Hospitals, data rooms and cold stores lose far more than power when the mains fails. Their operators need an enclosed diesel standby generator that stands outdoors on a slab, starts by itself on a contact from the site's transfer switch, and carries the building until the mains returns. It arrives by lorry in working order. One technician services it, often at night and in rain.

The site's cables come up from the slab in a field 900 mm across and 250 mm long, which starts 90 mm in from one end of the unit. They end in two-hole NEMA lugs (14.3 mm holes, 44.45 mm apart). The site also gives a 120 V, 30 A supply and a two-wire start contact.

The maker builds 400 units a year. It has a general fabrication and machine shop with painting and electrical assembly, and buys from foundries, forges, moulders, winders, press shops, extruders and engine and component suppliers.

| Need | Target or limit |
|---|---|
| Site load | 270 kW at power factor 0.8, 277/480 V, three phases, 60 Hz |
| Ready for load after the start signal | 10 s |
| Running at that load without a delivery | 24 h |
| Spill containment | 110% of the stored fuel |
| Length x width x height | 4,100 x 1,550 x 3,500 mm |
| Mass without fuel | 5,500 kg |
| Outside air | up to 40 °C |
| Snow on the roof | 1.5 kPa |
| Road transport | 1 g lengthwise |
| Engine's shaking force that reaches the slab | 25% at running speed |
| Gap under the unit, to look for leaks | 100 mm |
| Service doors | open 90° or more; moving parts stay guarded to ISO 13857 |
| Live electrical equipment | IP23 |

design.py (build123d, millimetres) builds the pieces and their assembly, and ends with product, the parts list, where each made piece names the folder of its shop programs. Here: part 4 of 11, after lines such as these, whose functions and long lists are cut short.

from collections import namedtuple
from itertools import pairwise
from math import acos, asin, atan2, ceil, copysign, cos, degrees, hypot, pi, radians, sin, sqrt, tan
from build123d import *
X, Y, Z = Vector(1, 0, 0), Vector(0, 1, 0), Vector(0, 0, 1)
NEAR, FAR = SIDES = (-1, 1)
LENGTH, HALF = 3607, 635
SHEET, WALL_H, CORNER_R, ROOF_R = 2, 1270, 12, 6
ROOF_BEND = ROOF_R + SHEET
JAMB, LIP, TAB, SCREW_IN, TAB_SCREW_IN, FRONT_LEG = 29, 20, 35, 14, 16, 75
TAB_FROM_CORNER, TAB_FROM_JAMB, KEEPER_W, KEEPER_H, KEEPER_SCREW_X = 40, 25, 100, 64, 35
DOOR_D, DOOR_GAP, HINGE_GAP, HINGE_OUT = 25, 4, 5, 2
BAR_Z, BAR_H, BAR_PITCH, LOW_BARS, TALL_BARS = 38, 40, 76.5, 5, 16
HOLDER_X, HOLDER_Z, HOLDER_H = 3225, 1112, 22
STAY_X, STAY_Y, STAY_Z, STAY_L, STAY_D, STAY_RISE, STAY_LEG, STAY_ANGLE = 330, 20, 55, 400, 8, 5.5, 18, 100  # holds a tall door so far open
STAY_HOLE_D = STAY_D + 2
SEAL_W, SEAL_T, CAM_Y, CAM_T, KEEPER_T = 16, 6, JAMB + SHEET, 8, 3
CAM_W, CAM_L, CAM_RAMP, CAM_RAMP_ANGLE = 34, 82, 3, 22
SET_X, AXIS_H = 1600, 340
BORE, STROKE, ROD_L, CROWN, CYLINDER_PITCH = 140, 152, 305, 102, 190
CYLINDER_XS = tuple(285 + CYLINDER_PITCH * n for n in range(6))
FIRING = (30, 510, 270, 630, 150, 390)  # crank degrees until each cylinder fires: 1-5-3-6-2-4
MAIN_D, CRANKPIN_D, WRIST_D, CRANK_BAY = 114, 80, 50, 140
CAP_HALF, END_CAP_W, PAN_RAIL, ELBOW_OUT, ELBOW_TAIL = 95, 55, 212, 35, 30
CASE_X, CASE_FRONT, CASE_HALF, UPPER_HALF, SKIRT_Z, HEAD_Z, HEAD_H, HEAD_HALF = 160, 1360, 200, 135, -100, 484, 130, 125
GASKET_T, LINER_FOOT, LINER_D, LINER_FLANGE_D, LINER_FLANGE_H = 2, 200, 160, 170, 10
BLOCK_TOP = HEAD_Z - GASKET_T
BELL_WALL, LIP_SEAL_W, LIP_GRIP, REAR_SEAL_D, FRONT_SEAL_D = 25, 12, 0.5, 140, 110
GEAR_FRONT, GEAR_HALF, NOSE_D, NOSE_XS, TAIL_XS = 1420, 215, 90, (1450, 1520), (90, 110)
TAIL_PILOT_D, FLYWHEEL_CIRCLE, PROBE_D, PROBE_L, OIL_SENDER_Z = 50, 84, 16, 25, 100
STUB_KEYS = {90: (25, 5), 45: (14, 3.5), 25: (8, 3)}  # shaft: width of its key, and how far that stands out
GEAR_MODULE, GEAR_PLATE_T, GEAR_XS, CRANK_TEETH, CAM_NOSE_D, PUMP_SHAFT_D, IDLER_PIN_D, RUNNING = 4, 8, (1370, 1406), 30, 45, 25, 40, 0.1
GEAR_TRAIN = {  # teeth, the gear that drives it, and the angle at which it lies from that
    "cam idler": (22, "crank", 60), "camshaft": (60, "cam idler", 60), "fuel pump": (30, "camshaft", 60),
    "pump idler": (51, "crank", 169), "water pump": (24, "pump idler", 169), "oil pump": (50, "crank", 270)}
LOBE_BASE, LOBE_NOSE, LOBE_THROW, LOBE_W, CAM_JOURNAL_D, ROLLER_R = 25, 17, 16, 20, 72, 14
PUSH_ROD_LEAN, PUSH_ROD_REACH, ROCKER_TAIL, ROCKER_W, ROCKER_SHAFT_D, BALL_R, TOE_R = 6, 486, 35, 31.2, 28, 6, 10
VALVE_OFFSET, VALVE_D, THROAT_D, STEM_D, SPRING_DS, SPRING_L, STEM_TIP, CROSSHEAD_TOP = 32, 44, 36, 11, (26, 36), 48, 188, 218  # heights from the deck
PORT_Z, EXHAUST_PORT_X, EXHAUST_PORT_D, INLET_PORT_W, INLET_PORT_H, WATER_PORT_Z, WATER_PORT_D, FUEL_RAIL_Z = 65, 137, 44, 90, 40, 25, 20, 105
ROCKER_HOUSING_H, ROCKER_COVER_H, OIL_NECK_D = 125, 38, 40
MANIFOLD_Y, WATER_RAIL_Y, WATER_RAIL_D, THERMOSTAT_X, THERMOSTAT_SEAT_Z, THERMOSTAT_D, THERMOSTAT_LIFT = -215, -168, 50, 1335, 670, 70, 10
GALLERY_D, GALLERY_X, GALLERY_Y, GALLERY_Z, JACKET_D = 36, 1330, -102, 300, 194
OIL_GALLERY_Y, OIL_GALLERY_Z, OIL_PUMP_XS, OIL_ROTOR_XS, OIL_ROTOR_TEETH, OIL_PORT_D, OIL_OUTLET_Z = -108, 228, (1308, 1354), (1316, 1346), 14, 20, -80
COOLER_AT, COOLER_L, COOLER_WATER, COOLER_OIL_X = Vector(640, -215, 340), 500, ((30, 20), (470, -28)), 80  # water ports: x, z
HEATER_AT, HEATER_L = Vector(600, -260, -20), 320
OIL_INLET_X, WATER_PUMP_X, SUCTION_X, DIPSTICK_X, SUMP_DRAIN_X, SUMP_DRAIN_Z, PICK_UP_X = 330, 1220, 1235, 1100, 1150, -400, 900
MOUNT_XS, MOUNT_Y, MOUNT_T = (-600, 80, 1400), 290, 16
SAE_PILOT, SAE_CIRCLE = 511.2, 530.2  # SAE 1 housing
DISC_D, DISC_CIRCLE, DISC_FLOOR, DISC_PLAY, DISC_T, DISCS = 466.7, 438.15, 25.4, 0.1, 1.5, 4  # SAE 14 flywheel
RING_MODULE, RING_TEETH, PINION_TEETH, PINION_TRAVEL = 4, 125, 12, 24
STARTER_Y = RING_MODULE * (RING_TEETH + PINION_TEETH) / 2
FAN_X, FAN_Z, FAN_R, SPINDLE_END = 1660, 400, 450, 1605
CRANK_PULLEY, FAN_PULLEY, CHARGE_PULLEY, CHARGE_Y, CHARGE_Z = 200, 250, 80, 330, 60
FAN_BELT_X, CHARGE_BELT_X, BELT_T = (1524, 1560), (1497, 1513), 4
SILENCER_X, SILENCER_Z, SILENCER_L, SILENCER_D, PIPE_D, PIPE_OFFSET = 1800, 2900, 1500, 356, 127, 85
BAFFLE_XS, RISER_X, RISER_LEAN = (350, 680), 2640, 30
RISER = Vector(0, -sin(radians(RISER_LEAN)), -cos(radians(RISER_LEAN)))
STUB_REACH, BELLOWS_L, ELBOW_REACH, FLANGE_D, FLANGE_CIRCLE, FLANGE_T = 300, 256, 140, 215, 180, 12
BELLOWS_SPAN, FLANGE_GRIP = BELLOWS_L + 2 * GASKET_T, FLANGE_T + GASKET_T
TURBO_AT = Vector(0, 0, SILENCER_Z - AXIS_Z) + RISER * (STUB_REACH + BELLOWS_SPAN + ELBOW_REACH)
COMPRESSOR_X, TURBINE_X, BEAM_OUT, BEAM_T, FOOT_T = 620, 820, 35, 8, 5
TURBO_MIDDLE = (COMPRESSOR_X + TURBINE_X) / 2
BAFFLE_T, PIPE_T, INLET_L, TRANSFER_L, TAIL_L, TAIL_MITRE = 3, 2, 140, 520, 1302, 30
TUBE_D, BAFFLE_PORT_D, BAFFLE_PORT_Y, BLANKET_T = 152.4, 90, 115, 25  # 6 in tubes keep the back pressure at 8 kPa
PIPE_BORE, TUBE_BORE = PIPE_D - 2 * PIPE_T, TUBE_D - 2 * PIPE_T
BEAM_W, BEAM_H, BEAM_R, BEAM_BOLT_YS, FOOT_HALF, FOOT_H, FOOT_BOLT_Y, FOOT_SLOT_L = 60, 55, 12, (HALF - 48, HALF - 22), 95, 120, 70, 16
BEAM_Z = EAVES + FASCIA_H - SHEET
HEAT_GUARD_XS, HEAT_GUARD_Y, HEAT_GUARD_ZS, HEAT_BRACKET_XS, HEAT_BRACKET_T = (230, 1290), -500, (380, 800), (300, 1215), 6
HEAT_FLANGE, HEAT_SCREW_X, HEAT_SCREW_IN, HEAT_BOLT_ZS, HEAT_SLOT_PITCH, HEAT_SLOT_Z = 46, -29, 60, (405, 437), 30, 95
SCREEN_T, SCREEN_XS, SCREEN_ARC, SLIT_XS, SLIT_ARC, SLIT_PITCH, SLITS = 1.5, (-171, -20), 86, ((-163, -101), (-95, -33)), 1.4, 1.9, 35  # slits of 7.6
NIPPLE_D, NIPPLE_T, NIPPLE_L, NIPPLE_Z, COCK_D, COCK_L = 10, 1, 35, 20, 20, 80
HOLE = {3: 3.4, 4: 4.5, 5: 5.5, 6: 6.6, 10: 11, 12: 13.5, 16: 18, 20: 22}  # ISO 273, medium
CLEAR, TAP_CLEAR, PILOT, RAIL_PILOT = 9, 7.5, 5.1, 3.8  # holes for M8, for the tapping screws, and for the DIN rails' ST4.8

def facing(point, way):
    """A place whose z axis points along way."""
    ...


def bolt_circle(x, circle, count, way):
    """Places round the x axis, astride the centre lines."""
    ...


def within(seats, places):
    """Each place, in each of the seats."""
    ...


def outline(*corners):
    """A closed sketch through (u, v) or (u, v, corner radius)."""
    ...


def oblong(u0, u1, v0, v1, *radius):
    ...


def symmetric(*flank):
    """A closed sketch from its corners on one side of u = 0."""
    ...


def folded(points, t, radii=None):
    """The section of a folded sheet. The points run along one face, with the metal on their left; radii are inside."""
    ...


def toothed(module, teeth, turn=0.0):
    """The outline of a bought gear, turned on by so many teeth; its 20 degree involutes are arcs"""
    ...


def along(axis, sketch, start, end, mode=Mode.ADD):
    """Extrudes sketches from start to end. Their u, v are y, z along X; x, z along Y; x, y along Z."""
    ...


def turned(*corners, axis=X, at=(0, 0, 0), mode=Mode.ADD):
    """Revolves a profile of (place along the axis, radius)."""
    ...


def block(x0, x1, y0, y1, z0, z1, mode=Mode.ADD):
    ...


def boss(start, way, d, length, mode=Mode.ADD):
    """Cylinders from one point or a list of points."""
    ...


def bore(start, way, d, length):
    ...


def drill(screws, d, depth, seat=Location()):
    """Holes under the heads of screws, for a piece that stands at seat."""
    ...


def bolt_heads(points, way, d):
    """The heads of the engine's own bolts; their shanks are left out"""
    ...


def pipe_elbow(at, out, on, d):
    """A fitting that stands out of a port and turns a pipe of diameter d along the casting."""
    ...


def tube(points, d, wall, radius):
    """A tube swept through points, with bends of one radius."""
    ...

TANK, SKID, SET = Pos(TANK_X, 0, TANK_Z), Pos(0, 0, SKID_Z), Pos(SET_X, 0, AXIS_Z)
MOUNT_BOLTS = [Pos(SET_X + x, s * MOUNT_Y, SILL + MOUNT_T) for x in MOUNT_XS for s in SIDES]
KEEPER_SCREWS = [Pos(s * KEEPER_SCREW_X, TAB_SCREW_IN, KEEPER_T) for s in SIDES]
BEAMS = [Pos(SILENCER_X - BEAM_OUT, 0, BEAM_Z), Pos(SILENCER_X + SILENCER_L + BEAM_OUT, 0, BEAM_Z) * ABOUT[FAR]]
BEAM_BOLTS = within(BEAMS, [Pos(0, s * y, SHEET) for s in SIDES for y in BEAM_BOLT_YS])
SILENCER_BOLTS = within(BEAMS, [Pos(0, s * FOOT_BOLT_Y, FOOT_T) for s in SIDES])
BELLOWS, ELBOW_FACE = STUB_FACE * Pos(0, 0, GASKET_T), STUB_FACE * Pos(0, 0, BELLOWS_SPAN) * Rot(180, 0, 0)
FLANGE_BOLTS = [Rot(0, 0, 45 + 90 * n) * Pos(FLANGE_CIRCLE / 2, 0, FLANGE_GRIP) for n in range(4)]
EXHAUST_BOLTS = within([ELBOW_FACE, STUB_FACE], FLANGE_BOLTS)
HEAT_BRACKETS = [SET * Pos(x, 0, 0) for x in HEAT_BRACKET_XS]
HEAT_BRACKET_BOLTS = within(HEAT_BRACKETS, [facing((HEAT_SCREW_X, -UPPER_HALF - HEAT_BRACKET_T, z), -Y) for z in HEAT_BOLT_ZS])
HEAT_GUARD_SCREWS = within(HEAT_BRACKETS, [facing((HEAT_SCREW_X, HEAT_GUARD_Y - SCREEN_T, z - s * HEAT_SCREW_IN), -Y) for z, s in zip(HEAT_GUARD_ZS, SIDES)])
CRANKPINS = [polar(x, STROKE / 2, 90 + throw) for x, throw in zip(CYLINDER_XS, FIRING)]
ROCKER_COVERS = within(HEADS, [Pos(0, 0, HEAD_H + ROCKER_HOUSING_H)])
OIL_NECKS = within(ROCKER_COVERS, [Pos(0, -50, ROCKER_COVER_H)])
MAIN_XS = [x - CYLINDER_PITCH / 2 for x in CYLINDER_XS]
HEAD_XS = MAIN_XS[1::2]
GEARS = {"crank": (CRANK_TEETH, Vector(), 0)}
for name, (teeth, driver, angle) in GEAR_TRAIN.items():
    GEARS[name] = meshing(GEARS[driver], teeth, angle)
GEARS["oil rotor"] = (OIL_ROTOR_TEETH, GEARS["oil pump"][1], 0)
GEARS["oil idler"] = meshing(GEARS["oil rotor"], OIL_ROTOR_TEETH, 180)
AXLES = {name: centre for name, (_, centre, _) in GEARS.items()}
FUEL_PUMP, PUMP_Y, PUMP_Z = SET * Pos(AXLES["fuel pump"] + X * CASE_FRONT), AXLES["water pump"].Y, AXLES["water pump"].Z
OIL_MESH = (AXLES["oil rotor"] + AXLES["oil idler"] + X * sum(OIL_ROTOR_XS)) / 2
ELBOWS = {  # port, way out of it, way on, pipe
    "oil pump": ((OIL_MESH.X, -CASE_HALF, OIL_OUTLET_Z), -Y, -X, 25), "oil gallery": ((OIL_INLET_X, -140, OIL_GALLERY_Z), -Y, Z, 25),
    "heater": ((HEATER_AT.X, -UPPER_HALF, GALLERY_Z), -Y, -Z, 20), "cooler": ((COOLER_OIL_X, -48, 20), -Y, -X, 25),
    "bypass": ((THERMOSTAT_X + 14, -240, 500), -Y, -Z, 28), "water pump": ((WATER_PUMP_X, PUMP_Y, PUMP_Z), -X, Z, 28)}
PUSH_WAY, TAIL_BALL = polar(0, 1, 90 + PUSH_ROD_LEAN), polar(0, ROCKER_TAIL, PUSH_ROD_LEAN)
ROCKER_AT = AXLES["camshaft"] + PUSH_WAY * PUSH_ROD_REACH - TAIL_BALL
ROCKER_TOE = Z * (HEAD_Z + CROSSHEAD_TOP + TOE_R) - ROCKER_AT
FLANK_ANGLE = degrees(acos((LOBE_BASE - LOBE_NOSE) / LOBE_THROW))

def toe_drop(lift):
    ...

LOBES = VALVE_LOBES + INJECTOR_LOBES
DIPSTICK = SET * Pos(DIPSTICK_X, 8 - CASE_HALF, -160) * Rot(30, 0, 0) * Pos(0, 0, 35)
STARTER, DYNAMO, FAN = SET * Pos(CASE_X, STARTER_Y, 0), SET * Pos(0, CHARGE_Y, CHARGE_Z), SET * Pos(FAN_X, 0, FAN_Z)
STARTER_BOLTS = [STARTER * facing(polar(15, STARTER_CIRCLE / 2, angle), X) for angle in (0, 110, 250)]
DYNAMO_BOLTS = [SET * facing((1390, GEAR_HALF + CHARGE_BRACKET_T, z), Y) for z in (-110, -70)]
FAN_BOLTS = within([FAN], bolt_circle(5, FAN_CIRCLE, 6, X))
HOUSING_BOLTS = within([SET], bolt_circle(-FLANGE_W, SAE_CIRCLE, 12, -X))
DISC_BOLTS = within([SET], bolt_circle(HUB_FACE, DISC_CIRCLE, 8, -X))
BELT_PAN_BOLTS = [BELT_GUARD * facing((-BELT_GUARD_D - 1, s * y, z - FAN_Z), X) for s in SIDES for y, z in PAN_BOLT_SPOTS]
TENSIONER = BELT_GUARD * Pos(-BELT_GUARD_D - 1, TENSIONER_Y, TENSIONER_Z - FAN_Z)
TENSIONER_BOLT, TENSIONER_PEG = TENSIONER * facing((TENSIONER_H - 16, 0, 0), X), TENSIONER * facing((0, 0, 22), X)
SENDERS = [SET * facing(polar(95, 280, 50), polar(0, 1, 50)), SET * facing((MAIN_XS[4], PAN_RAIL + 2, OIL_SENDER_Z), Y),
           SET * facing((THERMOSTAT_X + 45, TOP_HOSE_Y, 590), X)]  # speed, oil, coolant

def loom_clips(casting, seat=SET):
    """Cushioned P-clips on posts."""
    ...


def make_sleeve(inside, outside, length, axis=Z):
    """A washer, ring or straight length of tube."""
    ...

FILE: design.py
def make_latch_cam_blank():
    with BuildPart() as blank:
        along(Y, oblong(-CAM_W / 2, CAM_W / 2, -CAM_W / 2, CAM_L, 6), 0, CAM_T)
        along(Y, oblong(-4.1, 4.1, -4.1, 4.1), 0, CAM_T, Mode.SUBTRACT)
    return blank.part


def make_latch_cam():
    """Ramps along both flanks draw the door onto its seal."""
    land = CAM_W / 2 - CAM_RAMP / tan(radians(CAM_RAMP_ANGLE))
    with BuildPart() as cam:
        add(make_latch_cam_blank())
        along(Z, [outline((s * land, 0), (s * CAM_W / 2, 0), (s * CAM_W / 2, CAM_RAMP)) for s in SIDES], -CAM_W / 2, CAM_L, Mode.SUBTRACT)
    return cam.part


def make_keeper():
    with BuildPart() as keeper:
        along(X, folded([(4, 0), (JAMB + SHEET, 0), (JAMB + SHEET, KEEPER_H)], KEEPER_T), -KEEPER_W / 2, KEEPER_W / 2)
        drill(KEEPER_SCREWS, CLEAR, KEEPER_T)
    return keeper.part


def make_door_holder():
    with BuildPart() as holder:
        turned((0, 0), (0, 18), (3, 18), (7, 6), (12, 6), (15, 10), (HOLDER_H, 10, 4), (HOLDER_H, 0), axis=Z)
        bore((0, 0, 0), Z, 5, 9)
    return holder.part


def make_stay_ledge():
    """The stay swivels in one hole and is parked in the other."""
    with BuildPart() as ledge:
        along(X, folded([(STAY_Y + 12, 0), (SHEET, 0), (SHEET, BAR_Z - STAY_Z)], SHEET), -STAY_L / 2 - 20, STAY_L / 2 + 20)
        bore([(s * STAY_L / 2, STAY_Y, 0) for s in SIDES], -Z, STAY_HOLE_D, SHEET)
    return ledge.part


def make_door_stay():
    """A wire hook; its free end is lifted out of the ledge and dropped into a hole in the skid."""
    with BuildPart() as stay:
        with BuildLine(Plane.XZ):
            FilletPolyline((0, -STAY_LEG), (0, STAY_RISE), (STAY_L, STAY_RISE), (STAY_L, -STAY_LEG), radius=STAY_D)
        with BuildSketch(Plane.XY.offset(-STAY_LEG)):
            Circle(STAY_D / 2)
        sweep()
    return stay.part


def make_door_seal():
    with BuildPart() as seal:
        block(-SEAL_W / 2, SEAL_W / 2, -SEAL_T, 0, DOOR_GAP, WALL_H - DOOR_GAP)
    return seal.part


# ---------------------------------------------------------------- exhaust

def make_silencer_beam():
    half = BEAM_W / 2
    with BuildPart() as beam:
        along(Y, folded([(half, -BEAM_H), (half, 0), (-half, 0)], BEAM_T, BEAM_R), ROOF_BEND - HALF, HALF - ROOF_BEND)
        drill(BEAM_BOLTS + SILENCER_BOLTS, 8, FOOT_T + BEAM_T, BEAMS[0])
    return beam.part


def make_silencer_foot():
    """Its slots let the shell grow by 6 when hot."""
    with BuildPart() as foot:
        along(Y, folded([(-20, 0), (BEAM_OUT, 0), (BEAM_OUT, FOOT_H)], FOOT_T), -FOOT_HALF, FOOT_HALF)
        with BuildSketch():
            with Locations([(0, s * FOOT_BOLT_Y) for s in SIDES]):
                SlotOverall(FOOT_SLOT_L, CLEAR)
        extrude(amount=FOOT_T, mode=Mode.SUBTRACT)
    return foot.part


def make_silencer_shell():
    with BuildPart() as shell:
        add(make_sleeve(SILENCER_D - 2 * SHEET, SILENCER_D, SILENCER_L, X))
        bore((RISER_X - SILENCER_X, 0, 0), RISER, PIPE_D, SILENCER_D)
    return shell.part


def make_silencer_disc(*holes):
    """A head or a baffle, with holes for the upper (1) and the lower (-1) tube."""
    with BuildPart() as disc:
        boss((0, 0, 0), X, SILENCER_D - 2 * SHEET, BAFFLE_T)
        for s in holes:
            bore((0, 0, s * PIPE_OFFSET), X, TUBE_D, BAFFLE_T)
    return disc.part


def make_ported_baffle():
    """The gas returns from the rear chamber through its three open holes."""
    with BuildPart() as baffle:
        add(make_silencer_disc(1, -1))
        bore([(0, s * BAFFLE_PORT_Y, 0) for s in SIDES], X, BAFFLE_PORT_D, BAFFLE_T)
    return baffle.part


def make_silencer_blanket():
    """It is laced round the shell and both heads, and cut out for the brackets and pipes."""
    beam, r = BEAM_Z - SILENCER_Z + FOOT_T, SILENCER_D / 2 + BLANKET_T
    with BuildPart() as blanket:
        turned((-BLANKET_T, 0), (-BLANKET_T, r, 20), (SILENCER_L + BLANKET_T, r, 20), (SILENCER_L + BLANKET_T, 0))
        bore((0, 0, 0), X, SILENCER_D, SILENCER_L)
        for x in (-BLANKET_T, SILENCER_L):
            along(X, symmetric((r, -r - 1), (r, beam), (FOOT_HALF + 5, beam), (FOOT_HALF + 5, beam + FOOT_H)), x, x + BLANKET_T, Mode.SUBTRACT)
        bore((SILENCER_L, 0, PIPE_OFFSET), X, TUBE_D + 4, BLANKET_T)
        bore((RISER_X - SILENCER_X, 0, 0), RISER, PIPE_D + 4, SILENCER_D)
    return blanket.part


def make_tail_pipe():
    with BuildPart() as pipe:
        add(make_sleeve(TUBE_BORE, TUBE_D, TAIL_L + TUBE_D, X))
        split(bisect_by=Plane(origin=(TAIL_L, 0, 0), z_dir=X.rotate(Axis.Y, TAIL_MITRE)), keep=Keep.BOTTOM)  # mitred to shed rain
    return pipe.part


def make_silencer_flange():
    with BuildPart() as flange:
        add(make_sleeve(PIPE_D, FLANGE_D, FLANGE_T, -Z))
        drill(FLANGE_BOLTS, 12, FLANGE_GRIP + FLANGE_T)
    return flange.part


def make_exhaust_gasket():
    with BuildPart() as gasket:
        add(make_sleeve(PIPE_BORE, FLANGE_D, GASKET_T))
        drill(FLANGE_BOLTS, HOLE[12], FLANGE_GRIP)
    return gasket.part


def make_exhaust_bellows():
    r, rim = PIPE_D / 2, FLANGE_D / 2
    folds = [(z + step, r + rise) for z in range(60, BELLOWS_L - 60, 14) for step, rise in ((0, 0), (3, 10), (7, 10), (10, 0))]
    with BuildPart() as bellows:
        turned((0, r - 2), (0, rim), (FLANGE_T, rim), (FLANGE_T, r), *folds, (BELLOWS_L - FLANGE_T, r), (BELLOWS_L - FLANGE_T, rim),
               (BELLOWS_L, rim), (BELLOWS_L, r - 2), axis=Z)
        drill(EXHAUST_BOLTS, HOLE[12], FLANGE_T, BELLOWS)
    return bellows.part


def make_heat_bracket():
    bottom, top, inner = HEAT_GUARD_ZS[0] + 10, HEAT_GUARD_ZS[1] - 10, HEAT_GUARD_Y + 55
    with BuildPart() as bracket:
        along(Z, folded([(-HEAT_FLANGE, HEAT_GUARD_Y), (0, HEAT_GUARD_Y), (0, -UPPER_HALF), (-HEAT_FLANGE, -UPPER_HALF)], HEAT_BRACKET_T), bottom, top)
        along(X, outline((0, bottom + 62), (inner, bottom + 62, 30), (inner, top), (0, top)), -HEAT_FLANGE, 0, Mode.SUBTRACT)
        drill(HEAT_BRACKET_BOLTS[:2], CLEAR, HEAT_BRACKET_T, HEAT_BRACKETS[0])
        drill(HEAT_GUARD_SCREWS[:2], 6, SCREEN_T + HEAT_BRACKET_T, HEAT_BRACKETS[0])
    return bracket.part


def make_heat_guard():
    """It keeps hands off the manifold, the turbine and the elbow, and lets the cooling air through."""
    y, (bottom, top), middle = HEAT_GUARD_Y, HEAT_GUARD_ZS, sum(HEAT_BRACKET_XS) / 2 - 20
    with BuildPart() as guard:
        along(X, folded([(y + 20, bottom), (y, bottom), (y, top), (y + 60, top + 60)], SCREEN_T, 2), *HEAT_GUARD_XS)
        slots = [Pos(middle + HEAT_SLOT_PITCH * n, (bottom + top) / 2 + s * HEAT_SLOT_Z) * oblong(-5, 5, -85, 85) for n in range(-13, 14) for s in SIDES]
        along(Y, slots, y - SCREEN_T, y, Mode.SUBTRACT)
        drill(HEAT_GUARD_SCREWS, 7, SCREEN_T, SET)
    return guard.part


# ---------------------------------------------------------------- engine: bought dressed, drawn with its running gear and passages

def passage(points, d):
    """Drillings from point to point."""
    for a, b in pairwise(Vector(p) for p in points):
        bore(a, b - a, d, (b - a).length + d / 4)


def deck_holes(xs, z):
    """Where the coolant rises from the jackets into the heads."""
    bore([(x + a * 65, b * 65, z) for x in xs for a in SIDES for b in SIDES], Z, 9, 40)


def push_rod_holes(xs, d, length, seat=Vector()):
    bore([AXLES["camshaft"] + X * x - seat for x in xs], PUSH_WAY, d, length)


def pump_drilling():
    passage([OIL_MESH, (OIL_MESH.X, OIL_MESH.Y, OIL_OUTLET_Z), (OIL_MESH.X, -CASE_HALF, OIL_OUTLET_Z)], OIL_PORT_D)


def make_engine_block():
    cam, gallery = AXLES["camshaft"], Vector(0, OIL_GALLERY_Y, OIL_GALLERY_Z)
    with BuildPart() as case:
        along(X, outline((CASE_HALF, SKIRT_Z), (CASE_HALF, 120, 40), (182, 165, 40), (182, 280, 40), (UPPER_HALF, 375, 40), (UPPER_HALF, BLOCK_TOP),
                         (-UPPER_HALF, BLOCK_TOP), (-UPPER_HALF, 240, 60), (-CASE_HALF, 120, 60), (-CASE_HALF, SKIRT_Z)), CASE_X, CASE_FRONT)
        # pan rail, ribs over the main bearings, cam follower covers and core plugs
        block(CASE_X, CASE_FRONT, -PAN_RAIL, PAN_RAIL, SKIRT_Z, SKIRT_Z + 14)
        rib = outline((PAN_RAIL, SKIRT_Z), (PAN_RAIL, 120, 40), (170, 180), (-125, 275), (-PAN_RAIL, 125, 60), (-PAN_RAIL, SKIRT_Z))
        extrude([Pos(x, 0, 0) * (Plane.YZ * rib) for x in MAIN_XS[1:]], amount=8, both=True)
        along(Y, [oblong(x - 165, x + 165, 186, 268, 18) for x in HEAD_XS], 175, 196)
        bolt_heads([(x + 145 * n, 196, z) for x in HEAD_XS for n in (-1, 0, 1) for z in (202, 252)], Y, 8)
        for s in SIDES:
            bore([(x, s * UPPER_HALF, 425) for x in CYLINDER_XS[1:-1]], Y * -s, 44, 4)
        block(CASE_X, CASE_FRONT, -CAP_HALF, CAP_HALF, SKIRT_Z, 0, Mode.SUBTRACT)
        for x in CYLINDER_XS:
            along(X, symmetric((180, SKIRT_Z), (180, 115, 50), (130, 200, 20)), x - CRANK_BAY / 2, x + CRANK_BAY / 2, Mode.SUBTRACT)
        bore([(x, 0, LINER_FOOT) for x in CYLINDER_XS], Z, LINER_D, BLOCK_TOP)
        bore([(x, 0, BLOCK_TOP) for x in CYLINDER_XS], -Z, LINER_FLANGE_D, LINER_FLANGE_H)
        bore((CASE_X, 0, 0), X, MAIN_D, CASE_FRONT - CASE_X)
        bore(cam + X * CASE_FRONT, -X, CAM_JOURNAL_D, CASE_FRONT - CASE_X - 10)
        push_rod_holes([lobe.x for lobe in LOBES], 2 * ROLLER_R - 2, 135)
        push_rod_holes([lobe.x for lobe in LOBES], 16, 280)
        with Locations([Pos(cam + X * lobe.x) * Rot(PUSH_ROD_LEAN, 0, 0) for lobe in LOBES]):  # slots that keep the rollers square
            Box(LOBE_W - 4 + 2 * RUNNING, 2 * ROLLER_R + 2, 64, align=(Align.CENTER, Align.CENTER, Align.MIN), mode=Mode.SUBTRACT)
        # coolant: from the pump along a gallery to each jacket, and up to the heads; tappings for the heater and both coolers
        bore([(x, 0, 260) for x in CYLINDER_XS], Z, JACKET_D, 190)
        bore((GALLERY_X, -CASE_HALF, PUMP_Z), Y, GALLERY_D, CASE_HALF + GALLERY_Y)
        bore((GALLERY_X, GALLERY_Y, PUMP_Z - 25), Z, GALLERY_D + 4, GALLERY_Z - PUMP_Z + 50)
        bore((GALLERY_X, GALLERY_Y, GALLERY_Z), -X, GALLERY_D, GALLERY_X - CASE_X - 60)
        bore((HEATER_AT.X, GALLERY_Y, GALLERY_Z), -Y, 14, 40)
        bore([(COOLER_AT.X + x, -UPPER_HALF, COOLER_AT.Z + z) for x, z in COOLER_WATER], Y, 20, 42)
        bore((CASE_X, GALLERY_Y, GALLERY_Z), X, 18, 70)
        deck_holes(CYLINDER_XS, HEAD_Z - 40)
        # oil: from the pump out to the cooler; from the filter along a gallery to the main bearings, and on to the cam's
        pump_drilling()
        bore(gallery + X * (CASE_X + 15), X, OIL_PORT_D, 1125)
        bore(gallery + X * OIL_INLET_X, -Y, OIL_PORT_D - 2, 50)
        sender = (SET.inverse() * SENDERS[1]).position  # it taps the drilling from a main bearing to the cam's
        boss(sender, -Y, 2 * PROBE_D, PROBE_L)
        bore(sender, -Y, PROBE_D, PROBE_L + 2)
        bore(sender, -Y, 6, sender.Y - cam.Y * sender.Z / cam.Z)
        for x in MAIN_XS:
            passage([gallery + X * x, X * x, cam + X * x], 8)
        passage([gallery + X * 1295, (GALLERY_X, -40, OIL_GALLERY_Z), X * GALLERY_X, cam + X * GALLERY_X], 8)
        bore((CYLINDER_XS[3], -CASE_HALF, 90), Y, 16, 30)  # back from the turbocharger
        for name in ("oil pump", "oil gallery", "heater"):
            pipe_elbow(*ELBOWS[name])
        drill(HEAT_BRACKET_BOLTS, 8, 20, SET)
        loom_clips("Engine block")
    return case.part


def make_main_cap(start, end):
    """With four sunk bolts; the oil pump delivers through the front one. Bearing shells are one with their seats"""
    bolts = [(x, s * 76, SKIRT_Z + 8) for x in (start + 13, end - 13) for s in SIDES]
    with BuildPart() as cap:
        block(start, end, -CAP_HALF, CAP_HALF, SKIRT_Z, 0)
        bore((start, 0, 0), X, MAIN_D, end - start)
        bore(bolts, -Z, 22, 8)
        bolt_heads(bolts, -Z, 12)
        if start < OIL_MESH.X < end:
            pump_drilling()
    return cap.part


def make_engine_eye():
    with BuildPart() as eye:
        along(X, symmetric((45, 0, 10), (45, 190, 44)), 0, 12)
        bore((0, 0, 145), X, 48, 12)
        bolt_heads([(12, s * 25, 25) for s in SIDES], X, 12)
    return eye.part


def make_cylinder_liner():
    with BuildPart() as liner:
        boss((0, 0, BLOCK_TOP), -Z, LINER_D, BLOCK_TOP - LINER_FOOT)
        boss((0, 0, BLOCK_TOP), -Z, LINER_FLANGE_D, LINER_FLANGE_H)
        bore((0, 0, BLOCK_TOP), -Z, BORE, BLOCK_TOP - LINER_FOOT)
    return liner.part


def make_head_gasket():
    """It seals two liners, and the coolant's and the push rods' ways."""
    half, middles = CYLINDER_PITCH - 1, [s * CYLINDER_PITCH / 2 for s in SIDES]
    with BuildPart() as gasket:
        along(Z, oblong(-half, half, -HEAD_HALF, HEAD_HALF, 12), -GASKET_T, 0)
        bore([(x, 0, 0) for x in middles], -Z, BORE + 2, GASKET_T)
        deck_holes(middles, -GASKET_T)
        push_rod_holes([x + n * VALVE_OFFSET for x in middles for n in (-1, 0, 1)], 16, PUSH_ROD_REACH, Z * HEAD_Z)
    return gasket.part


def make_lip_seal(shaft, outside):
    """Its lip points toward +x, at the oil."""
    r, rim, w = shaft / 2, outside / 2, LIP_SEAL_W
    with BuildPart() as seal:
        turned((0, r + 1.5), (0, rim), (w, rim), (w, rim - 2), (2, rim - 2), (2, r + 3.5), (w - 3, r + 3), (w - 3, r + 1), (w - 5, r - LIP_GRIP))
    return seal.part


def keyed_stub(start, end, mode=Mode.ADD, d=NOSE_D):
    """A shaft's end with its key, or the seat for it."""
    width, rise = STUB_KEYS[d]
    boss((start, 0, 0), X, d, end - start, mode)
    block(start, end, -width / 2, width / 2, 0, d / 2 + rise, mode)


def make_crankshaft():
    web = outline((-62, 135, 55), (-62, 0), (-118, -55, 10), (-70, -128, 80), (70, -128, 80), (118, -55, 10), (62, 0), (62, 135, 55))
    cheek = CRANK_BAY / 2 - 0.1
    with BuildPart() as crank:
        boss((110, 0, 0), X, MAIN_D - 0.1, CASE_FRONT - 110)
        bore([(x - cheek, 0, 0) for x in CYLINDER_XS], X, MAIN_D, 2 * cheek)
        for pin, throw in zip(CRANKPINS, FIRING):
            for s in SIDES:
                along(X, Rot(0, 0, throw) * web, pin.X + s * 30.1, pin.X + s * cheek)
        boss([pin - X * 31 for pin in CRANKPINS], X, CRANKPIN_D - 0.1, 62)
        boss((CASE_FRONT, 0, 0), X, NOSE_D, NOSE_XS[0] - CASE_FRONT)
        boss((TAIL_XS[0], 0, 0), X, TAIL_PILOT_D, TAIL_XS[1] - TAIL_XS[0])  # centres the flywheel on the tapped end face
        for ends in (NOSE_XS, GEAR_XS):
            keyed_stub(*ends)
    return crank.part


def make_connecting_rod(half):
    """The rod (the top half) or its cap."""
    bolts = [(0, s * 52, -32) for s in SIDES]
    with BuildPart() as rod:
        along(X, outline((-62, -38, 8), (-30, -58, 30), (30, -58, 30), (62, -38, 8), (62, 35, 8), (24, 75, 40), (18, ROD_L - 60),
                         (-18, ROD_L - 60), (-24, 75, 40), (-62, 35, 8)), -20, 20)
        block(-20, 20, -18, 18, ROD_L - 60, ROD_L)
        boss((-30, 0, 0), X, CRANKPIN_D + 26, 60)
        boss((-25, 0, ROD_L), X, WRIST_D + 24, 50)
        for s in SIDES:
            along(X, oblong(-11, 11, 80, ROD_L - 50, 10), s * 6, s * 20, Mode.SUBTRACT)
        bore((-30, 0, 0), X, CRANKPIN_D, 60)
        bore((-25, 0, ROD_L), X, WRIST_D, 50)
        bore(bolts, -Z, 22, 30)
        bolt_heads(bolts, -Z, 10)
        split(bisect_by=Plane.XY, keep=half)
    return rod.part


def make_piston():
    """With its three rings."""
    r = BORE / 2 - 0.05
    rings = [(z + rise, r - depth) for z in (55, 68, 81) for rise, depth in ((0, 1), (0, 0), (4, 0), (4, 1))]
    with BuildPart() as piston:
        turned((-53, 0), (-53, r), (48, r), (48, r - 1), *rings, (CROWN, r - 1), (CROWN, 54), (CROWN - 20, 42, 8), (CROWN - 8, 0), axis=Z)
        along(Z, oblong(-25.2, 25.2, -55, 55, 12), -53, 50, Mode.SUBTRACT)
        bore((-r, 0, 0), X, WRIST_D - RUNNING, 2 * r)
    return piston.part


def cut_teeth(name, start, end, mode=Mode.ADD):
    teeth, _, turn = GEARS[name]
    along(X, toothed(GEAR_MODULE, teeth, turn), start, end, mode)


def tip_diameter(name):
    return GEAR_MODULE * (GEARS[name][0] + 2)


def make_gear(name, shaft):
    """Keyed to its shaft, or free on an idler's pin; the large ones have a web."""
    with BuildPart() as gear:
        boss((GEAR_XS[0], 0, 0), X, tip_diameter(name) + 1, GEAR_XS[1] - GEAR_XS[0])
        if shaft in STUB_KEYS:
            keyed_stub(*GEAR_XS, Mode.SUBTRACT, shaft)
        else:
            bore((CASE_FRONT, 0, 0), X, shaft, GEAR_FRONT - CASE_FRONT)
        rim = tip_diameter(name) / 2 - 22
        for x, way in zip(GEAR_XS, (1, -1)) if rim > 80 else ():
            turned((x, 38), (x + way * 11, 42, 4), (x + way * 11, rim - 4, 4), (x, rim), mode=Mode.SUBTRACT)
        cut_teeth(name, *GEAR_XS, Mode.INTERSECT)
    return gear.part


def geared_shaft(start, d):
    boss((start, 0, 0), X, d - RUNNING, GEAR_XS[0] - start)
    keyed_stub(*GEAR_XS, d=d)

def make_camshaft():
    heel = [Vector(LOBE_BASE, 0).rotate(Axis.Z, a) for a in (FLANK_ANGLE, 180, -FLANK_ANGLE)]
    nose = [X * LOBE_THROW + Vector(LOBE_NOSE, 0).rotate(Axis.Z, a) for a in (-FLANK_ANGLE, 0, FLANK_ANGLE)]
    cam = Face(Wire([Edge.make_three_point_arc(*heel), Edge.make_line(heel[2], nose[0]), Edge.make_three_point_arc(*nose), Edge.make_line(nose[2], heel[0])]))
    with BuildPart() as camshaft:
        geared_shaft(MAIN_XS[0], CAM_NOSE_D)
        boss([(x - 20 + RUNNING, 0, 0) for x in (*MAIN_XS, CASE_FRONT - 20)], X, CAM_JOURNAL_D - RUNNING, 40 - 2 * RUNNING)
        for lobe in LOBES:
            along(X, Rot(0, 0, 90 + PUSH_ROD_LEAN + lobe.ahead) * cam, lobe.x - LOBE_W / 2, lobe.x + LOBE_W / 2)
    return camshaft.part


def make_push_rod():
    """With its roller tappet."""
    r, top = ROLLER_R - 1 - RUNNING / 2, PUSH_ROD_REACH - LOBE_BASE - ROLLER_R - BALL_R
    with BuildPart() as rod:
        turned((2, 0), (2, r), (80, r), (80, 7), (top - 16, 7), (top - 8, 10), (top, 10), (top, 0), axis=Z)
        boss((2 - LOBE_W / 2, 0, 0), X, 2 * ROLLER_R, LOBE_W - 4)
    return rod.part


def make_rocker():
    _, y, z = ROCKER_TOE
    with BuildPart() as rocker:
        along(X, outline((y, z - 7), (0, -17), (40, 15), (40, 33), (0, 24, 40), (y, z + 9)), -7, 7)
        boss(ROCKER_TOE - X * 8, X, 2 * TOE_R, 16)
        boss((-ROCKER_W / 2, 0, 0), X, ROCKER_SHAFT_D + 14, ROCKER_W)
        for start, d, length in ((0, 9, 38), (9, 20, 22)):  # adjusting screw and its boss
            boss(TAIL_BALL + PUSH_WAY * start, PUSH_WAY, d, length)
        with Locations(Pos(TAIL_BALL) * Rot(PUSH_ROD_LEAN, 0, 0)):
            Sphere(BALL_R)
        bore((-VALVE_OFFSET / 2, 0, 0), X, ROCKER_SHAFT_D, VALVE_OFFSET)
    return rocker.part


def make_rocker_shaft():
    """With the spacers between the two cylinders' rockers."""
    half, r, inner, outer = CYLINDER_PITCH - 6, ROCKER_SHAFT_D / 2, *(CYLINDER_PITCH / 2 + s * 1.5 * VALVE_OFFSET for s in SIDES)
    flank = [(inner, r + 4), (inner, r - RUNNING / 2), (outer, r - RUNNING / 2), (outer, r + 4), (half - 8, r + 4), (half - 8, r), (half, r), (half, 0)]
    with BuildPart() as shaft:
        revolve(symmetric(*flank), Axis.X)
    return shaft.part


def retainer(r):
    """The top of a stem of radius r, with the disc that its spring presses on."""
    seat = HEAD_H + SPRING_L
    return [(seat, r), (seat, SPRING_DS[1] / 2), (seat + 5, SPRING_DS[1] / 2), (seat + 5, r)]


def make_valve():
    r = (STEM_D - RUNNING) / 2
    with BuildPart() as valve:
        turned((2, 0), (2, VALVE_D / 2), (4, VALVE_D / 2), (8, THROAT_D / 2), (12, r, 10), *retainer(r), (STEM_TIP, r), (STEM_TIP, 0), axis=Z)
    return valve.part


def make_crosshead():
    with BuildPart() as crosshead:
        along(Z, oblong(-10, 10, -VALVE_OFFSET - 10, VALVE_OFFSET + 10, 9), STEM_TIP - 4, STEM_TIP + 8)
        boss((0, 0, STEM_TIP), Z, 18, CROSSHEAD_TOP - STEM_TIP)
        bore([(0, s * VALVE_OFFSET, STEM_TIP) for s in SIDES], -Z, STEM_D, 4)
    return crosshead.part


def make_valve_spring(lobes):
    return make_sleeve(*SPRING_DS, SPRING_L - toe_drop(lobes[0].lift))


def injector_outline():
    return [(0, 0), (0, 4), (8, 4), (16, 13), (HEAD_H, 13), (HEAD_H, 0)]


def make_injector():
    with BuildPart() as injector:
        turned(*injector_outline(), axis=Z)
        turned((FUEL_RAIL_Z - 6, 13), (FUEL_RAIL_Z - 6, 10), (FUEL_RAIL_Z + 6, 10), (FUEL_RAIL_Z + 6, 13), axis=Z, mode=Mode.SUBTRACT)
        turned((0, 0), (0, 0.8), (24, 0.8), (24, STEM_D / 2), (HEAD_H, STEM_D / 2), (HEAD_H, 0), axis=Z, mode=Mode.SUBTRACT)
        passage([(0, 9.5, FUEL_RAIL_Z), (0, 9.5, 34), (0, 0, 30)], 2.5)  # metering drilling
    return injector.part


def make_plunger():
    r = (STEM_D - RUNNING) / 2
    with BuildPart() as plunger:
        turned((36, 0), (36, r), *retainer(r), (CROSSHEAD_TOP - 10, r), (CROSSHEAD_TOP - 5, 9), (CROSSHEAD_TOP, 9), (CROSSHEAD_TOP, 0), axis=Z)
    return plunger.part


def inlet_port(x, grow=0):
    return oblong(x - INLET_PORT_W / 2 - grow, x + INLET_PORT_W / 2 + grow, PORT_Z - INLET_PORT_H / 2, PORT_Z + INLET_PORT_H / 2, 12)


def make_cylinder_head():
    """For two cylinders, with four valves each; their inlets share one port."""
    half, middles, (seat, throat) = CYLINDER_PITCH - 1, [s * CYLINDER_PITCH / 2 for s in SIDES], (VALVE_D / 2 + 0.5, THROAT_D / 2)
    valves = [Vector(x + a * VALVE_OFFSET, b * VALVE_OFFSET) for x in middles for a in SIDES for b in SIDES]
    with BuildPart() as head:
        along(Z, oblong(-half, half, -HEAD_HALF, HEAD_HALF, 12), 0, HEAD_H)
        along(Z, oblong(10 - half, half - 10, 12 - HEAD_HALF, 85, 20), WATER_PORT_Z - 11, WATER_PORT_Z + 11, Mode.SUBTRACT)  # water jacket
        boss(valves, Z, THROAT_D + 12, PORT_Z)
        boss([(x, 0, 0) for x in middles], Z, 34, PORT_Z)
        bolt_heads([(160 * n, s * 90, HEAD_H) for n in (-1, 0, 1) for s in SIDES], Z, 16)
        deck_holes(middles, -20)
        bore((0, -HEAD_HALF, WATER_PORT_Z), Y, WATER_PORT_D, 15)
        for at in valves:
            turned((0, 0), (0, seat), (3.5, seat), (8, throat), (PORT_Z + 5, throat), (PORT_Z + 5, STEM_D / 2), (HEAD_H, STEM_D / 2), (HEAD_H, 0),
                   axis=Z, at=at, mode=Mode.SUBTRACT)
        for x in middles:
            turned(*injector_outline(), axis=Z, at=(x, 0, 0), mode=Mode.SUBTRACT)
        along(Y, inlet_port(0), 0, HEAD_HALF, Mode.SUBTRACT)
        along(Y, inlet_port(0, 30), -52, 52, Mode.SUBTRACT)
        bore([(s * EXHAUST_PORT_X, -HEAD_HALF, PORT_Z) for s in SIDES], Y, EXHAUST_PORT_D, HEAD_HALF + 52)
        bore((-half, 0, FUEL_RAIL_Z), X, 8, 2 * half)
        push_rod_holes([x + n * VALVE_OFFSET for x in middles for n in (-1, 0, 1)], 16, PUSH_ROD_REACH, Z * HEAD_Z)
    return head.part


def rocker_wall(inset):
    half = CYLINDER_PITCH - 6 - inset
    return oblong(-half, half, inset - 120, 120 - inset, 30 - inset)


def make_rocker_housing():
    with BuildPart() as housing:
        along(Z, rocker_wall(0), HEAD_H, HEAD_H + ROCKER_HOUSING_H)
        along(Z, rocker_wall(8), HEAD_H, HEAD_H + ROCKER_HOUSING_H, Mode.SUBTRACT)
        bore(ROCKER_AT - Vector(CYLINDER_PITCH, 0, HEAD_Z), X, ROCKER_SHAFT_D, 2 * CYLINDER_PITCH)
    return housing.part


def make_rocker_cover():
    with BuildPart() as cover:
        along(Z, rocker_wall(0), 0, ROCKER_COVER_H)
        fillet(cover.edges().group_by(Axis.Z)[-1], 12)
        along(Z, rocker_wall(6), 0, ROCKER_COVER_H - 5, Mode.SUBTRACT)
        drill(OIL_NECKS[:1], OIL_NECK_D, 5, ROCKER_COVERS[0])
        bolt_heads([(x, s * 80, ROCKER_COVER_H) for x in (-150, -50, 50, 150) for s in SIDES], Z, 8)
    return cover.part


def make_oil_cap():
    with BuildPart() as cap:
        turned((-12, 0), (-12, OIL_NECK_D / 2), (0, OIL_NECK_D / 2), (0, 28), (10, 28, 3), (10, 0), axis=Z)
        along(Z, oblong(-26, 26, -5, 5, 4), 10, 22)
    return cap.part


def make_breather():
    with BuildPart() as breather:
        turned((-12, 16), (-12, OIL_NECK_D / 2), (0, OIL_NECK_D / 2), (0, 24), (12, 24), (12, 40), (45, 40, 8), (45, 0), (42, 0), (42, 37, 5), (15, 37), (15, 16), axis=Z)
        bore([Vector(31, 0, 12).rotate(Axis.Z, 60 * n) for n in range(6)], Z, 8, 3)
    return breather.part


def make_dipstick():
    """In its tube."""
    with BuildPart() as dipstick:
        turned((-280, 0), (-280, 2), (-60, 2), (-60, 6), (0, 6), (0, 9), (10, 9), (10, 6), (250, 6), (250, 9), (262, 9), (262, 3), (272, 3), (272, 0), axis=Z)
        with Locations(facing((0, 0, 288), Y)):
            Torus(16, 4)
    return dipstick.part


def make_oil_pump():
    (x0, x1), (r0, r1) = OIL_PUMP_XS, OIL_ROTOR_XS
    with BuildPart() as pump:
        along(X, outline((OIL_MESH.Y - 72, SKIRT_Z), (OIL_MESH.Y - 72, -205, 35), (OIL_MESH.Y + 72, -205, 35), (OIL_MESH.Y + 72, SKIRT_Z)), x0, x1)
        for name, length in (("oil rotor", x1 - x0), ("oil idler", x1 - x0 - 4)):
            bore(AXLES[name] + X * r0, X, tip_diameter(name) + 2 * RUNNING, r1 - r0)
            bore(AXLES[name] + X * (x0 + 2), X, PUMP_SHAFT_D, length)
        bore((OIL_MESH.X, OIL_MESH.Y, SKIRT_Z), -Z, OIL_PORT_D, 105)
    return pump.part


def make_oil_rotor(name):
    (x0, x1), (r0, r1) = OIL_PUMP_XS, OIL_ROTOR_XS
    with BuildPart() as rotor:
        cut_teeth(name, r0 + RUNNING, r1 - RUNNING)
        if name == "oil rotor":
            geared_shaft(x0 + 3, PUMP_SHAFT_D)
        else:
            boss((x0 + 3, 0, 0), X, PUMP_SHAFT_D - RUNNING, x1 - x0 - 6)
    return rotor.part


def make_oil_pick_up():
    x, y, _ = OIL_MESH
    with BuildPart() as pick_up:
        tube([(x, y, -205), (x, y, -225), (1230, y, -340), (PICK_UP_X, y, -340), (PICK_UP_X, y, -385)], OIL_PORT_D + 6, 3, 30)
        turned((-385, OIL_PORT_D / 2), (-385, 16), (-410, 70), (-412, 67), (-389, OIL_PORT_D / 2), axis=Z, at=(PICK_UP_X, y, 0))  # strainer
    return pick_up.part


def make_oil_pan():
    with BuildPart() as sump:
        block(CASE_X + 10, CASE_FRONT, -PAN_RAIL, PAN_RAIL, SKIRT_Z - 10, SKIRT_Z)
        bolt_heads([(x, s * (PAN_RAIL - 10), SKIRT_Z - 10) for x in (*MAIN_XS, GALLERY_X) for s in SIDES], -Z, 8)
        for wall, mode in ((0, Mode.ADD), (6, Mode.SUBTRACT)):
            x0, x1 = CASE_X + 10 + wall, CASE_FRONT - wall
            side = outline((x0, SKIRT_Z), (x0, wall - 230, 30), (520 + wall, wall - 250, 30), (600 + wall, wall - 430, 30),
                           (1230 - wall, wall - 430, 30), (x1, wall - 230, 30), (x1, SKIRT_Z))
            along(Y, side, wall + 8 - CASE_HALF, CASE_HALF - 8 - wall, mode)
        boss((SUMP_DRAIN_X, 8 - CASE_HALF, SUMP_DRAIN_Z), -Y, 36, 20)  # drain
        bore((SUMP_DRAIN_X, 14 - CASE_HALF, SUMP_DRAIN_Z), -Y, COCK_D, 26)
        bore(AXLES["oil pump"] + X * CASE_FRONT, -X, PUMP_SHAFT_D, 6)
        with Locations(SET.inverse() * DIPSTICK):
            Cylinder(11, 60, align=(Align.CENTER, Align.CENTER, Align.MAX))
        drill([DIPSTICK], 12, 70, SET)
    return sump.part


def engine_foot(x0, x1):
    """A cast pedestal and its sole."""
    along(X, outline((-150, -190), (-240, -AXIS_H), (240, -AXIS_H), (150, -190)), x0, x1)
    along(Z, oblong(x0, x1, -MOUNT_Y - 30, MOUNT_Y + 30, 12), -AXIS_H, MOUNT_T - AXIS_H)
    drill(MOUNT_BOLTS, HOLE[20], MOUNT_T, SET)


def make_flywheel_housing():
    with BuildPart() as housing:
        turned((0, 0), (0, 280), (CASE_X, 280, 25), (CASE_X, 0))
        boss((45, STARTER_Y, 0), X, 146, CASE_X - 45)
        engine_foot(35, 125)
        bore((0, 0, 0), X, SAE_PILOT, CASE_X - BELL_WALL)  # SAE 1 housing
        bore((CASE_X - BELL_WALL, 0, 0), X, REAR_SEAL_D, LIP_SEAL_W)
        bore((0, 0, 0), X, MAIN_D, CASE_X)
        bore((70, STARTER_Y, 0), X, 70, CASE_X)
        drill(HOUSING_BOLTS, 10, 42, SET)
        drill(STARTER_BOLTS, 10, 36, SET)
        drill(SENDERS[:1], PROBE_D, PROBE_L + 2, SET)
        loom_clips("Flywheel housing")
    return housing.part


def make_flywheel():
    with BuildPart() as flywheel:
        turned((55, 0), (55, 200), (DISC_FLOOR, 200), (DISC_FLOOR, DISC_D / 2), (15, DISC_D / 2), (15, 243), (110, 243), (110, 0))  # SAE 14
        along(X, toothed(RING_MODULE, RING_TEETH, 0.5), 82, 108)
        bore((TAIL_XS[0], 0, 0), X, TAIL_PILOT_D, TAIL_XS[1] - TAIL_XS[0])
        bolt_heads([bolt.position for bolt in bolt_circle(55, FLYWHEEL_CIRCLE, 8, -X)], -X, 16)  # eight M16 clamp it to the crank's end
        drill(DISC_BOLTS, 12, 36, SET)
    return flywheel.part


def gear_case(start, end):
    along(X, outline((-GEAR_HALF, -200, 60), (GEAR_HALF, -200, 60), (GEAR_HALF, 440), (100, 478, 60), (-100, 478, 60), (-GEAR_HALF, 200, 80)), start, end)
    for name in GEAR_TRAIN:
        boss(AXLES[name] + X * start, X, tip_diameter(name) + 22, end - start)
    bore((start, 0, 0), X, NOSE_D + 2 * RUNNING, end - start)


def make_gear_plate():
    with BuildPart() as plate:
        gear_case(CASE_FRONT, CASE_FRONT + GEAR_PLATE_T)
        for name in ("cam idler", "pump idler"):
            boss(AXLES[name] + X * CASE_FRONT, X, IDLER_PIN_D + 16, GEAR_XS[0] - CASE_FRONT - RUNNING)
            boss(AXLES[name] + X * CASE_FRONT, X, IDLER_PIN_D - RUNNING, GEAR_XS[1] - CASE_FRONT)
        bore(AXLES["camshaft"] + X * CASE_FRONT, X, CAM_NOSE_D, GEAR_PLATE_T)
        pumps = [AXLES[f"{name} pump"] + X * CASE_FRONT for name in ("fuel", "water", "oil")]
        boss(pumps, X, PUMP_SHAFT_D + 16, GEAR_XS[0] - CASE_FRONT - RUNNING)
        bore(pumps, X, PUMP_SHAFT_D, GEAR_XS[0] - CASE_FRONT)
    return plate.part


def make_gear_cover():
    back = CASE_FRONT + GEAR_PLATE_T
    with BuildPart() as cover:
        gear_case(back, GEAR_FRONT)
        engine_foot(back, GEAR_FRONT + 20)
        along(X, outline((10 - GEAR_HALF, -185, 50), (GEAR_HALF - 30, -185, 50), (GEAR_HALF - 30, 435), (98, 468, 50), (-93, 468, 50), (10 - GEAR_HALF, 198, 70)),
              back, GEAR_XS[1] + 4, Mode.SUBTRACT)
        for name in GEAR_TRAIN:
            bore(AXLES[name] + X * back, X, tip_diameter(name) + 6, GEAR_XS[1] + 4 - back)
        boss([AXLES[name] + X * (GEAR_XS[1] + RUNNING) for name in GEAR_TRAIN], X, IDLER_PIN_D + 16, 6)  # thrust pads
        boss((GEAR_FRONT, 0, 0), X, FRONT_SEAL_D + 20, LIP_SEAL_W)
        bore((GEAR_FRONT, 0, 0), X, FRONT_SEAL_D, LIP_SEAL_W)
        turned((GEAR_FRONT, 0), (GEAR_FRONT, 70), (1440, 70), (1470, 40), (1515.9, 40), (1515.9, 20), (SPINDLE_END, 20), (SPINDLE_END, 0), at=(0, 0, FAN_Z))  # fan spindle
        boss([bolt.position for bolt in within([SET.inverse() * Pos(-SHEET, 0, 0)], BELT_PAN_BOLTS)], -X, 22, 25)
        boss((SET.inverse() * TENSIONER).position - X * SHEET, -X, 66, 25)
        drill(BELT_PAN_BOLTS, 8, 20, SET)
        drill([TENSIONER_BOLT], 10, 75, SET)
        drill([TENSIONER_PEG], HOLE[6], 10, SET)
        drill(DYNAMO_BOLTS, 10, 33, SET)
    return cover.part


def make_damper_pulley():
    with BuildPart() as pulley:
        turned((1450, 0), (1450, 160, 5), (1490, 160, 5), (1490, CRANK_PULLEY / 2), (1562, CRANK_PULLEY / 2), (1562, 104), (1566, 104), (1566, 70), (1530, 60), (1530, 0))
        keyed_stub(*NOSE_XS, Mode.SUBTRACT)
        bolt_heads([(1530, 0, 0)], X, 20)  # the nose bolt
    return pulley.part


def make_fan_hub():
    r, (x0, x1) = FAN_PULLEY / 2, (x - FAN_X for x in FAN_BELT_X)
    with BuildPart() as hub:
        turned((x0 - 8, 20.05), (x0 - 8, r + 4), (x0 - 2, r + 4), (x0 - 2, r), (x1 + 2, r), (x1 + 2, r + 4), (x1 + 6, r + 4), (x1 + 6, 55), (0, 55),
               (0, 25), (5, 25), (5, 0), (SPINDLE_END + RUNNING - FAN_X, 0), (SPINDLE_END + RUNNING - FAN_X, 20.05))
        drill(FAN_BOLTS, 10, 30, FAN)
    return hub.part


def make_exhaust_manifold():
    z, ports = HEAD_Z + PORT_Z, [x + s * EXHAUST_PORT_X for x in HEAD_XS for s in SIDES]
    with BuildPart() as manifold:
        along(Y, [oblong(x - 40, x + 40, z - 38, z + 38, 14) for x in ports], -HEAD_HALF, -HEAD_HALF - 14)
        bolt_heads([(x + s * 28, -HEAD_HALF - 14, z + s * 26) for x in ports for s in SIDES], -Y, 8)
        for wall, mode in ((0, Mode.ADD), (7, Mode.SUBTRACT)):
            x0, x1, r = ports[0] - 40 + wall, ports[-1] + 40 - wall, 40 - wall
            turned((x0, 0), (x0, r, 10), (x1, r, 10), (x1, 0), at=(0, MANIFOLD_Y, z), mode=mode)
            boss([(x, -HEAD_HALF, z) for x in ports], -Y, EXHAUST_PORT_D + 14 - 2 * wall, 85, mode)
            along(Z, oblong(TURBINE_X - 50 + wall, TURBINE_X + 50 - wall, TURBO_AT.Y - 50 + wall, MANIFOLD_Y, 15), z - 38 + wall, z + 6 - wall, mode)
        block(TURBINE_X - 22, TURBINE_X + 22, TURBO_AT.Y - 36, TURBO_AT.Y + 36, z - 10, z + 6, Mode.SUBTRACT)
    return manifold.part


def make_turbocharger():
    r = PIPE_D / 2
    with BuildPart() as turbo:
        turned((COMPRESSOR_X - 105, r - 5), (COMPRESSOR_X - 105, r), (COMPRESSOR_X - 50, r), (COMPRESSOR_X - 20, 90), (COMPRESSOR_X + 30, 90), (COMPRESSOR_X + 50, 45),
               (TURBINE_X - 50, 45), (TURBINE_X - 25, 80), (TURBINE_X + 25, 80), (TURBINE_X + 50, 70), (TURBINE_X + 80, 70), (TURBINE_X + 80, r - 2),
               (TURBINE_X + 45, r - 2), (TURBINE_X + 45, 0), (COMPRESSOR_X - 50, 0), (COMPRESSOR_X - 50, r - 5))
        for x, ring, cord in ((COMPRESSOR_X, 85, 40), (TURBINE_X, 76, 38)):
            with Locations(facing((x, 0, 0), X)):
                Torus(ring, cord)
        boss((COMPRESSOR_X, 0, 60), Z, 72, 80)
        foot = HEAD_Z + PORT_Z + 6 - TURBO_AT.Z
        block(TURBINE_X - 30, TURBINE_X + 30, -45, 45, foot, -60)
        for x, ring, cord, way in ((COMPRESSOR_X, 88, 30, -1), (TURBINE_X, 81, 26, 1)):  # volute, wheel chamber and throat
            with Locations(facing((x, 0, 0), X)):
                Torus(ring, cord, mode=Mode.SUBTRACT)
            turned((x - way * 8, 0), (x - way * 8, ring), (x + way * 8, ring), (x + way * 8, 52), (x + way * 20, 42), (x + way * 55, 42), (x + way * 55, 0), mode=Mode.SUBTRACT)
        bore((COMPRESSOR_X, 0, 95), Z, 56, 45)
        block(TURBINE_X - 22, TURBINE_X + 22, -36, 36, foot, -80, Mode.SUBTRACT)
        bore((COMPRESSOR_X, 0, 0), X, 16, TURBINE_X - COMPRESSOR_X)
        for way, d in ((-Y, 6), (-Z, 14)):  # oil to and from the bearings
            bore((TURBO_MIDDLE, 0, 0), way, d, 45)
    return turbo.part


def make_turbo_rotor():
    with BuildPart() as rotor:
        boss((COMPRESSOR_X, 0, 0), X, 16 - RUNNING, TURBINE_X - COMPRESSOR_X)
        for x, way, blades in ((COMPRESSOR_X, -1, 8), (TURBINE_X, 1, 11)):
            back = x - way * (8 - RUNNING)
            turned((back, 0), (back, 50), (x - way * 5, 50), (x - way * 3, 12, 25), (x + way * 42, 9), (x + way * 42, 0))
            blade = outline((x - way * 6, 5), (x - way * 6, 49), (x + way * 8, 49), (x + way * 19, 40), (x + way * 38, 40), (x + way * 38, 5))
            extrude([Rot(360 * n / blades, 0, 0) * blade for n in range(blades)], amount=1, both=True)
    return rotor.part


def make_exhaust_elbow():
    corner, face = TURBO_AT + X * (RISER_X - SET_X), (SET.inverse() * ELBOW_FACE).position
    with BuildPart() as elbow:
        tube([TURBO_AT + X * (TURBINE_X + 80), corner, face], PIPE_D + 8, 6, 110)
        boss(face, RISER, FLANGE_D, FLANGE_T)
        bore(face, RISER, PIPE_D - 4, FLANGE_T)
        drill(EXHAUST_BOLTS[:4], 12, FLANGE_GRIP + FLANGE_T, SET)
    return elbow.part


def make_air_crossover():
    with BuildPart() as crossover:
        tube([(COMPRESSOR_X, TURBO_AT.Y, TURBO_AT.Z + 140), (COMPRESSOR_X, TURBO_AT.Y, 910), (COMPRESSOR_X, 215, 910), (COMPRESSOR_X, 215, 680)], 80, 8, 80)
        turned((0, 36), (0, 60), (12, 60), (12, 36), axis=Z, at=(COMPRESSOR_X, 215, 680))
        bolt_heads([(COMPRESSOR_X + a * 35, 215 + b * 35, 692) for a in SIDES for b in SIDES], Z, 8)
    return crossover.part
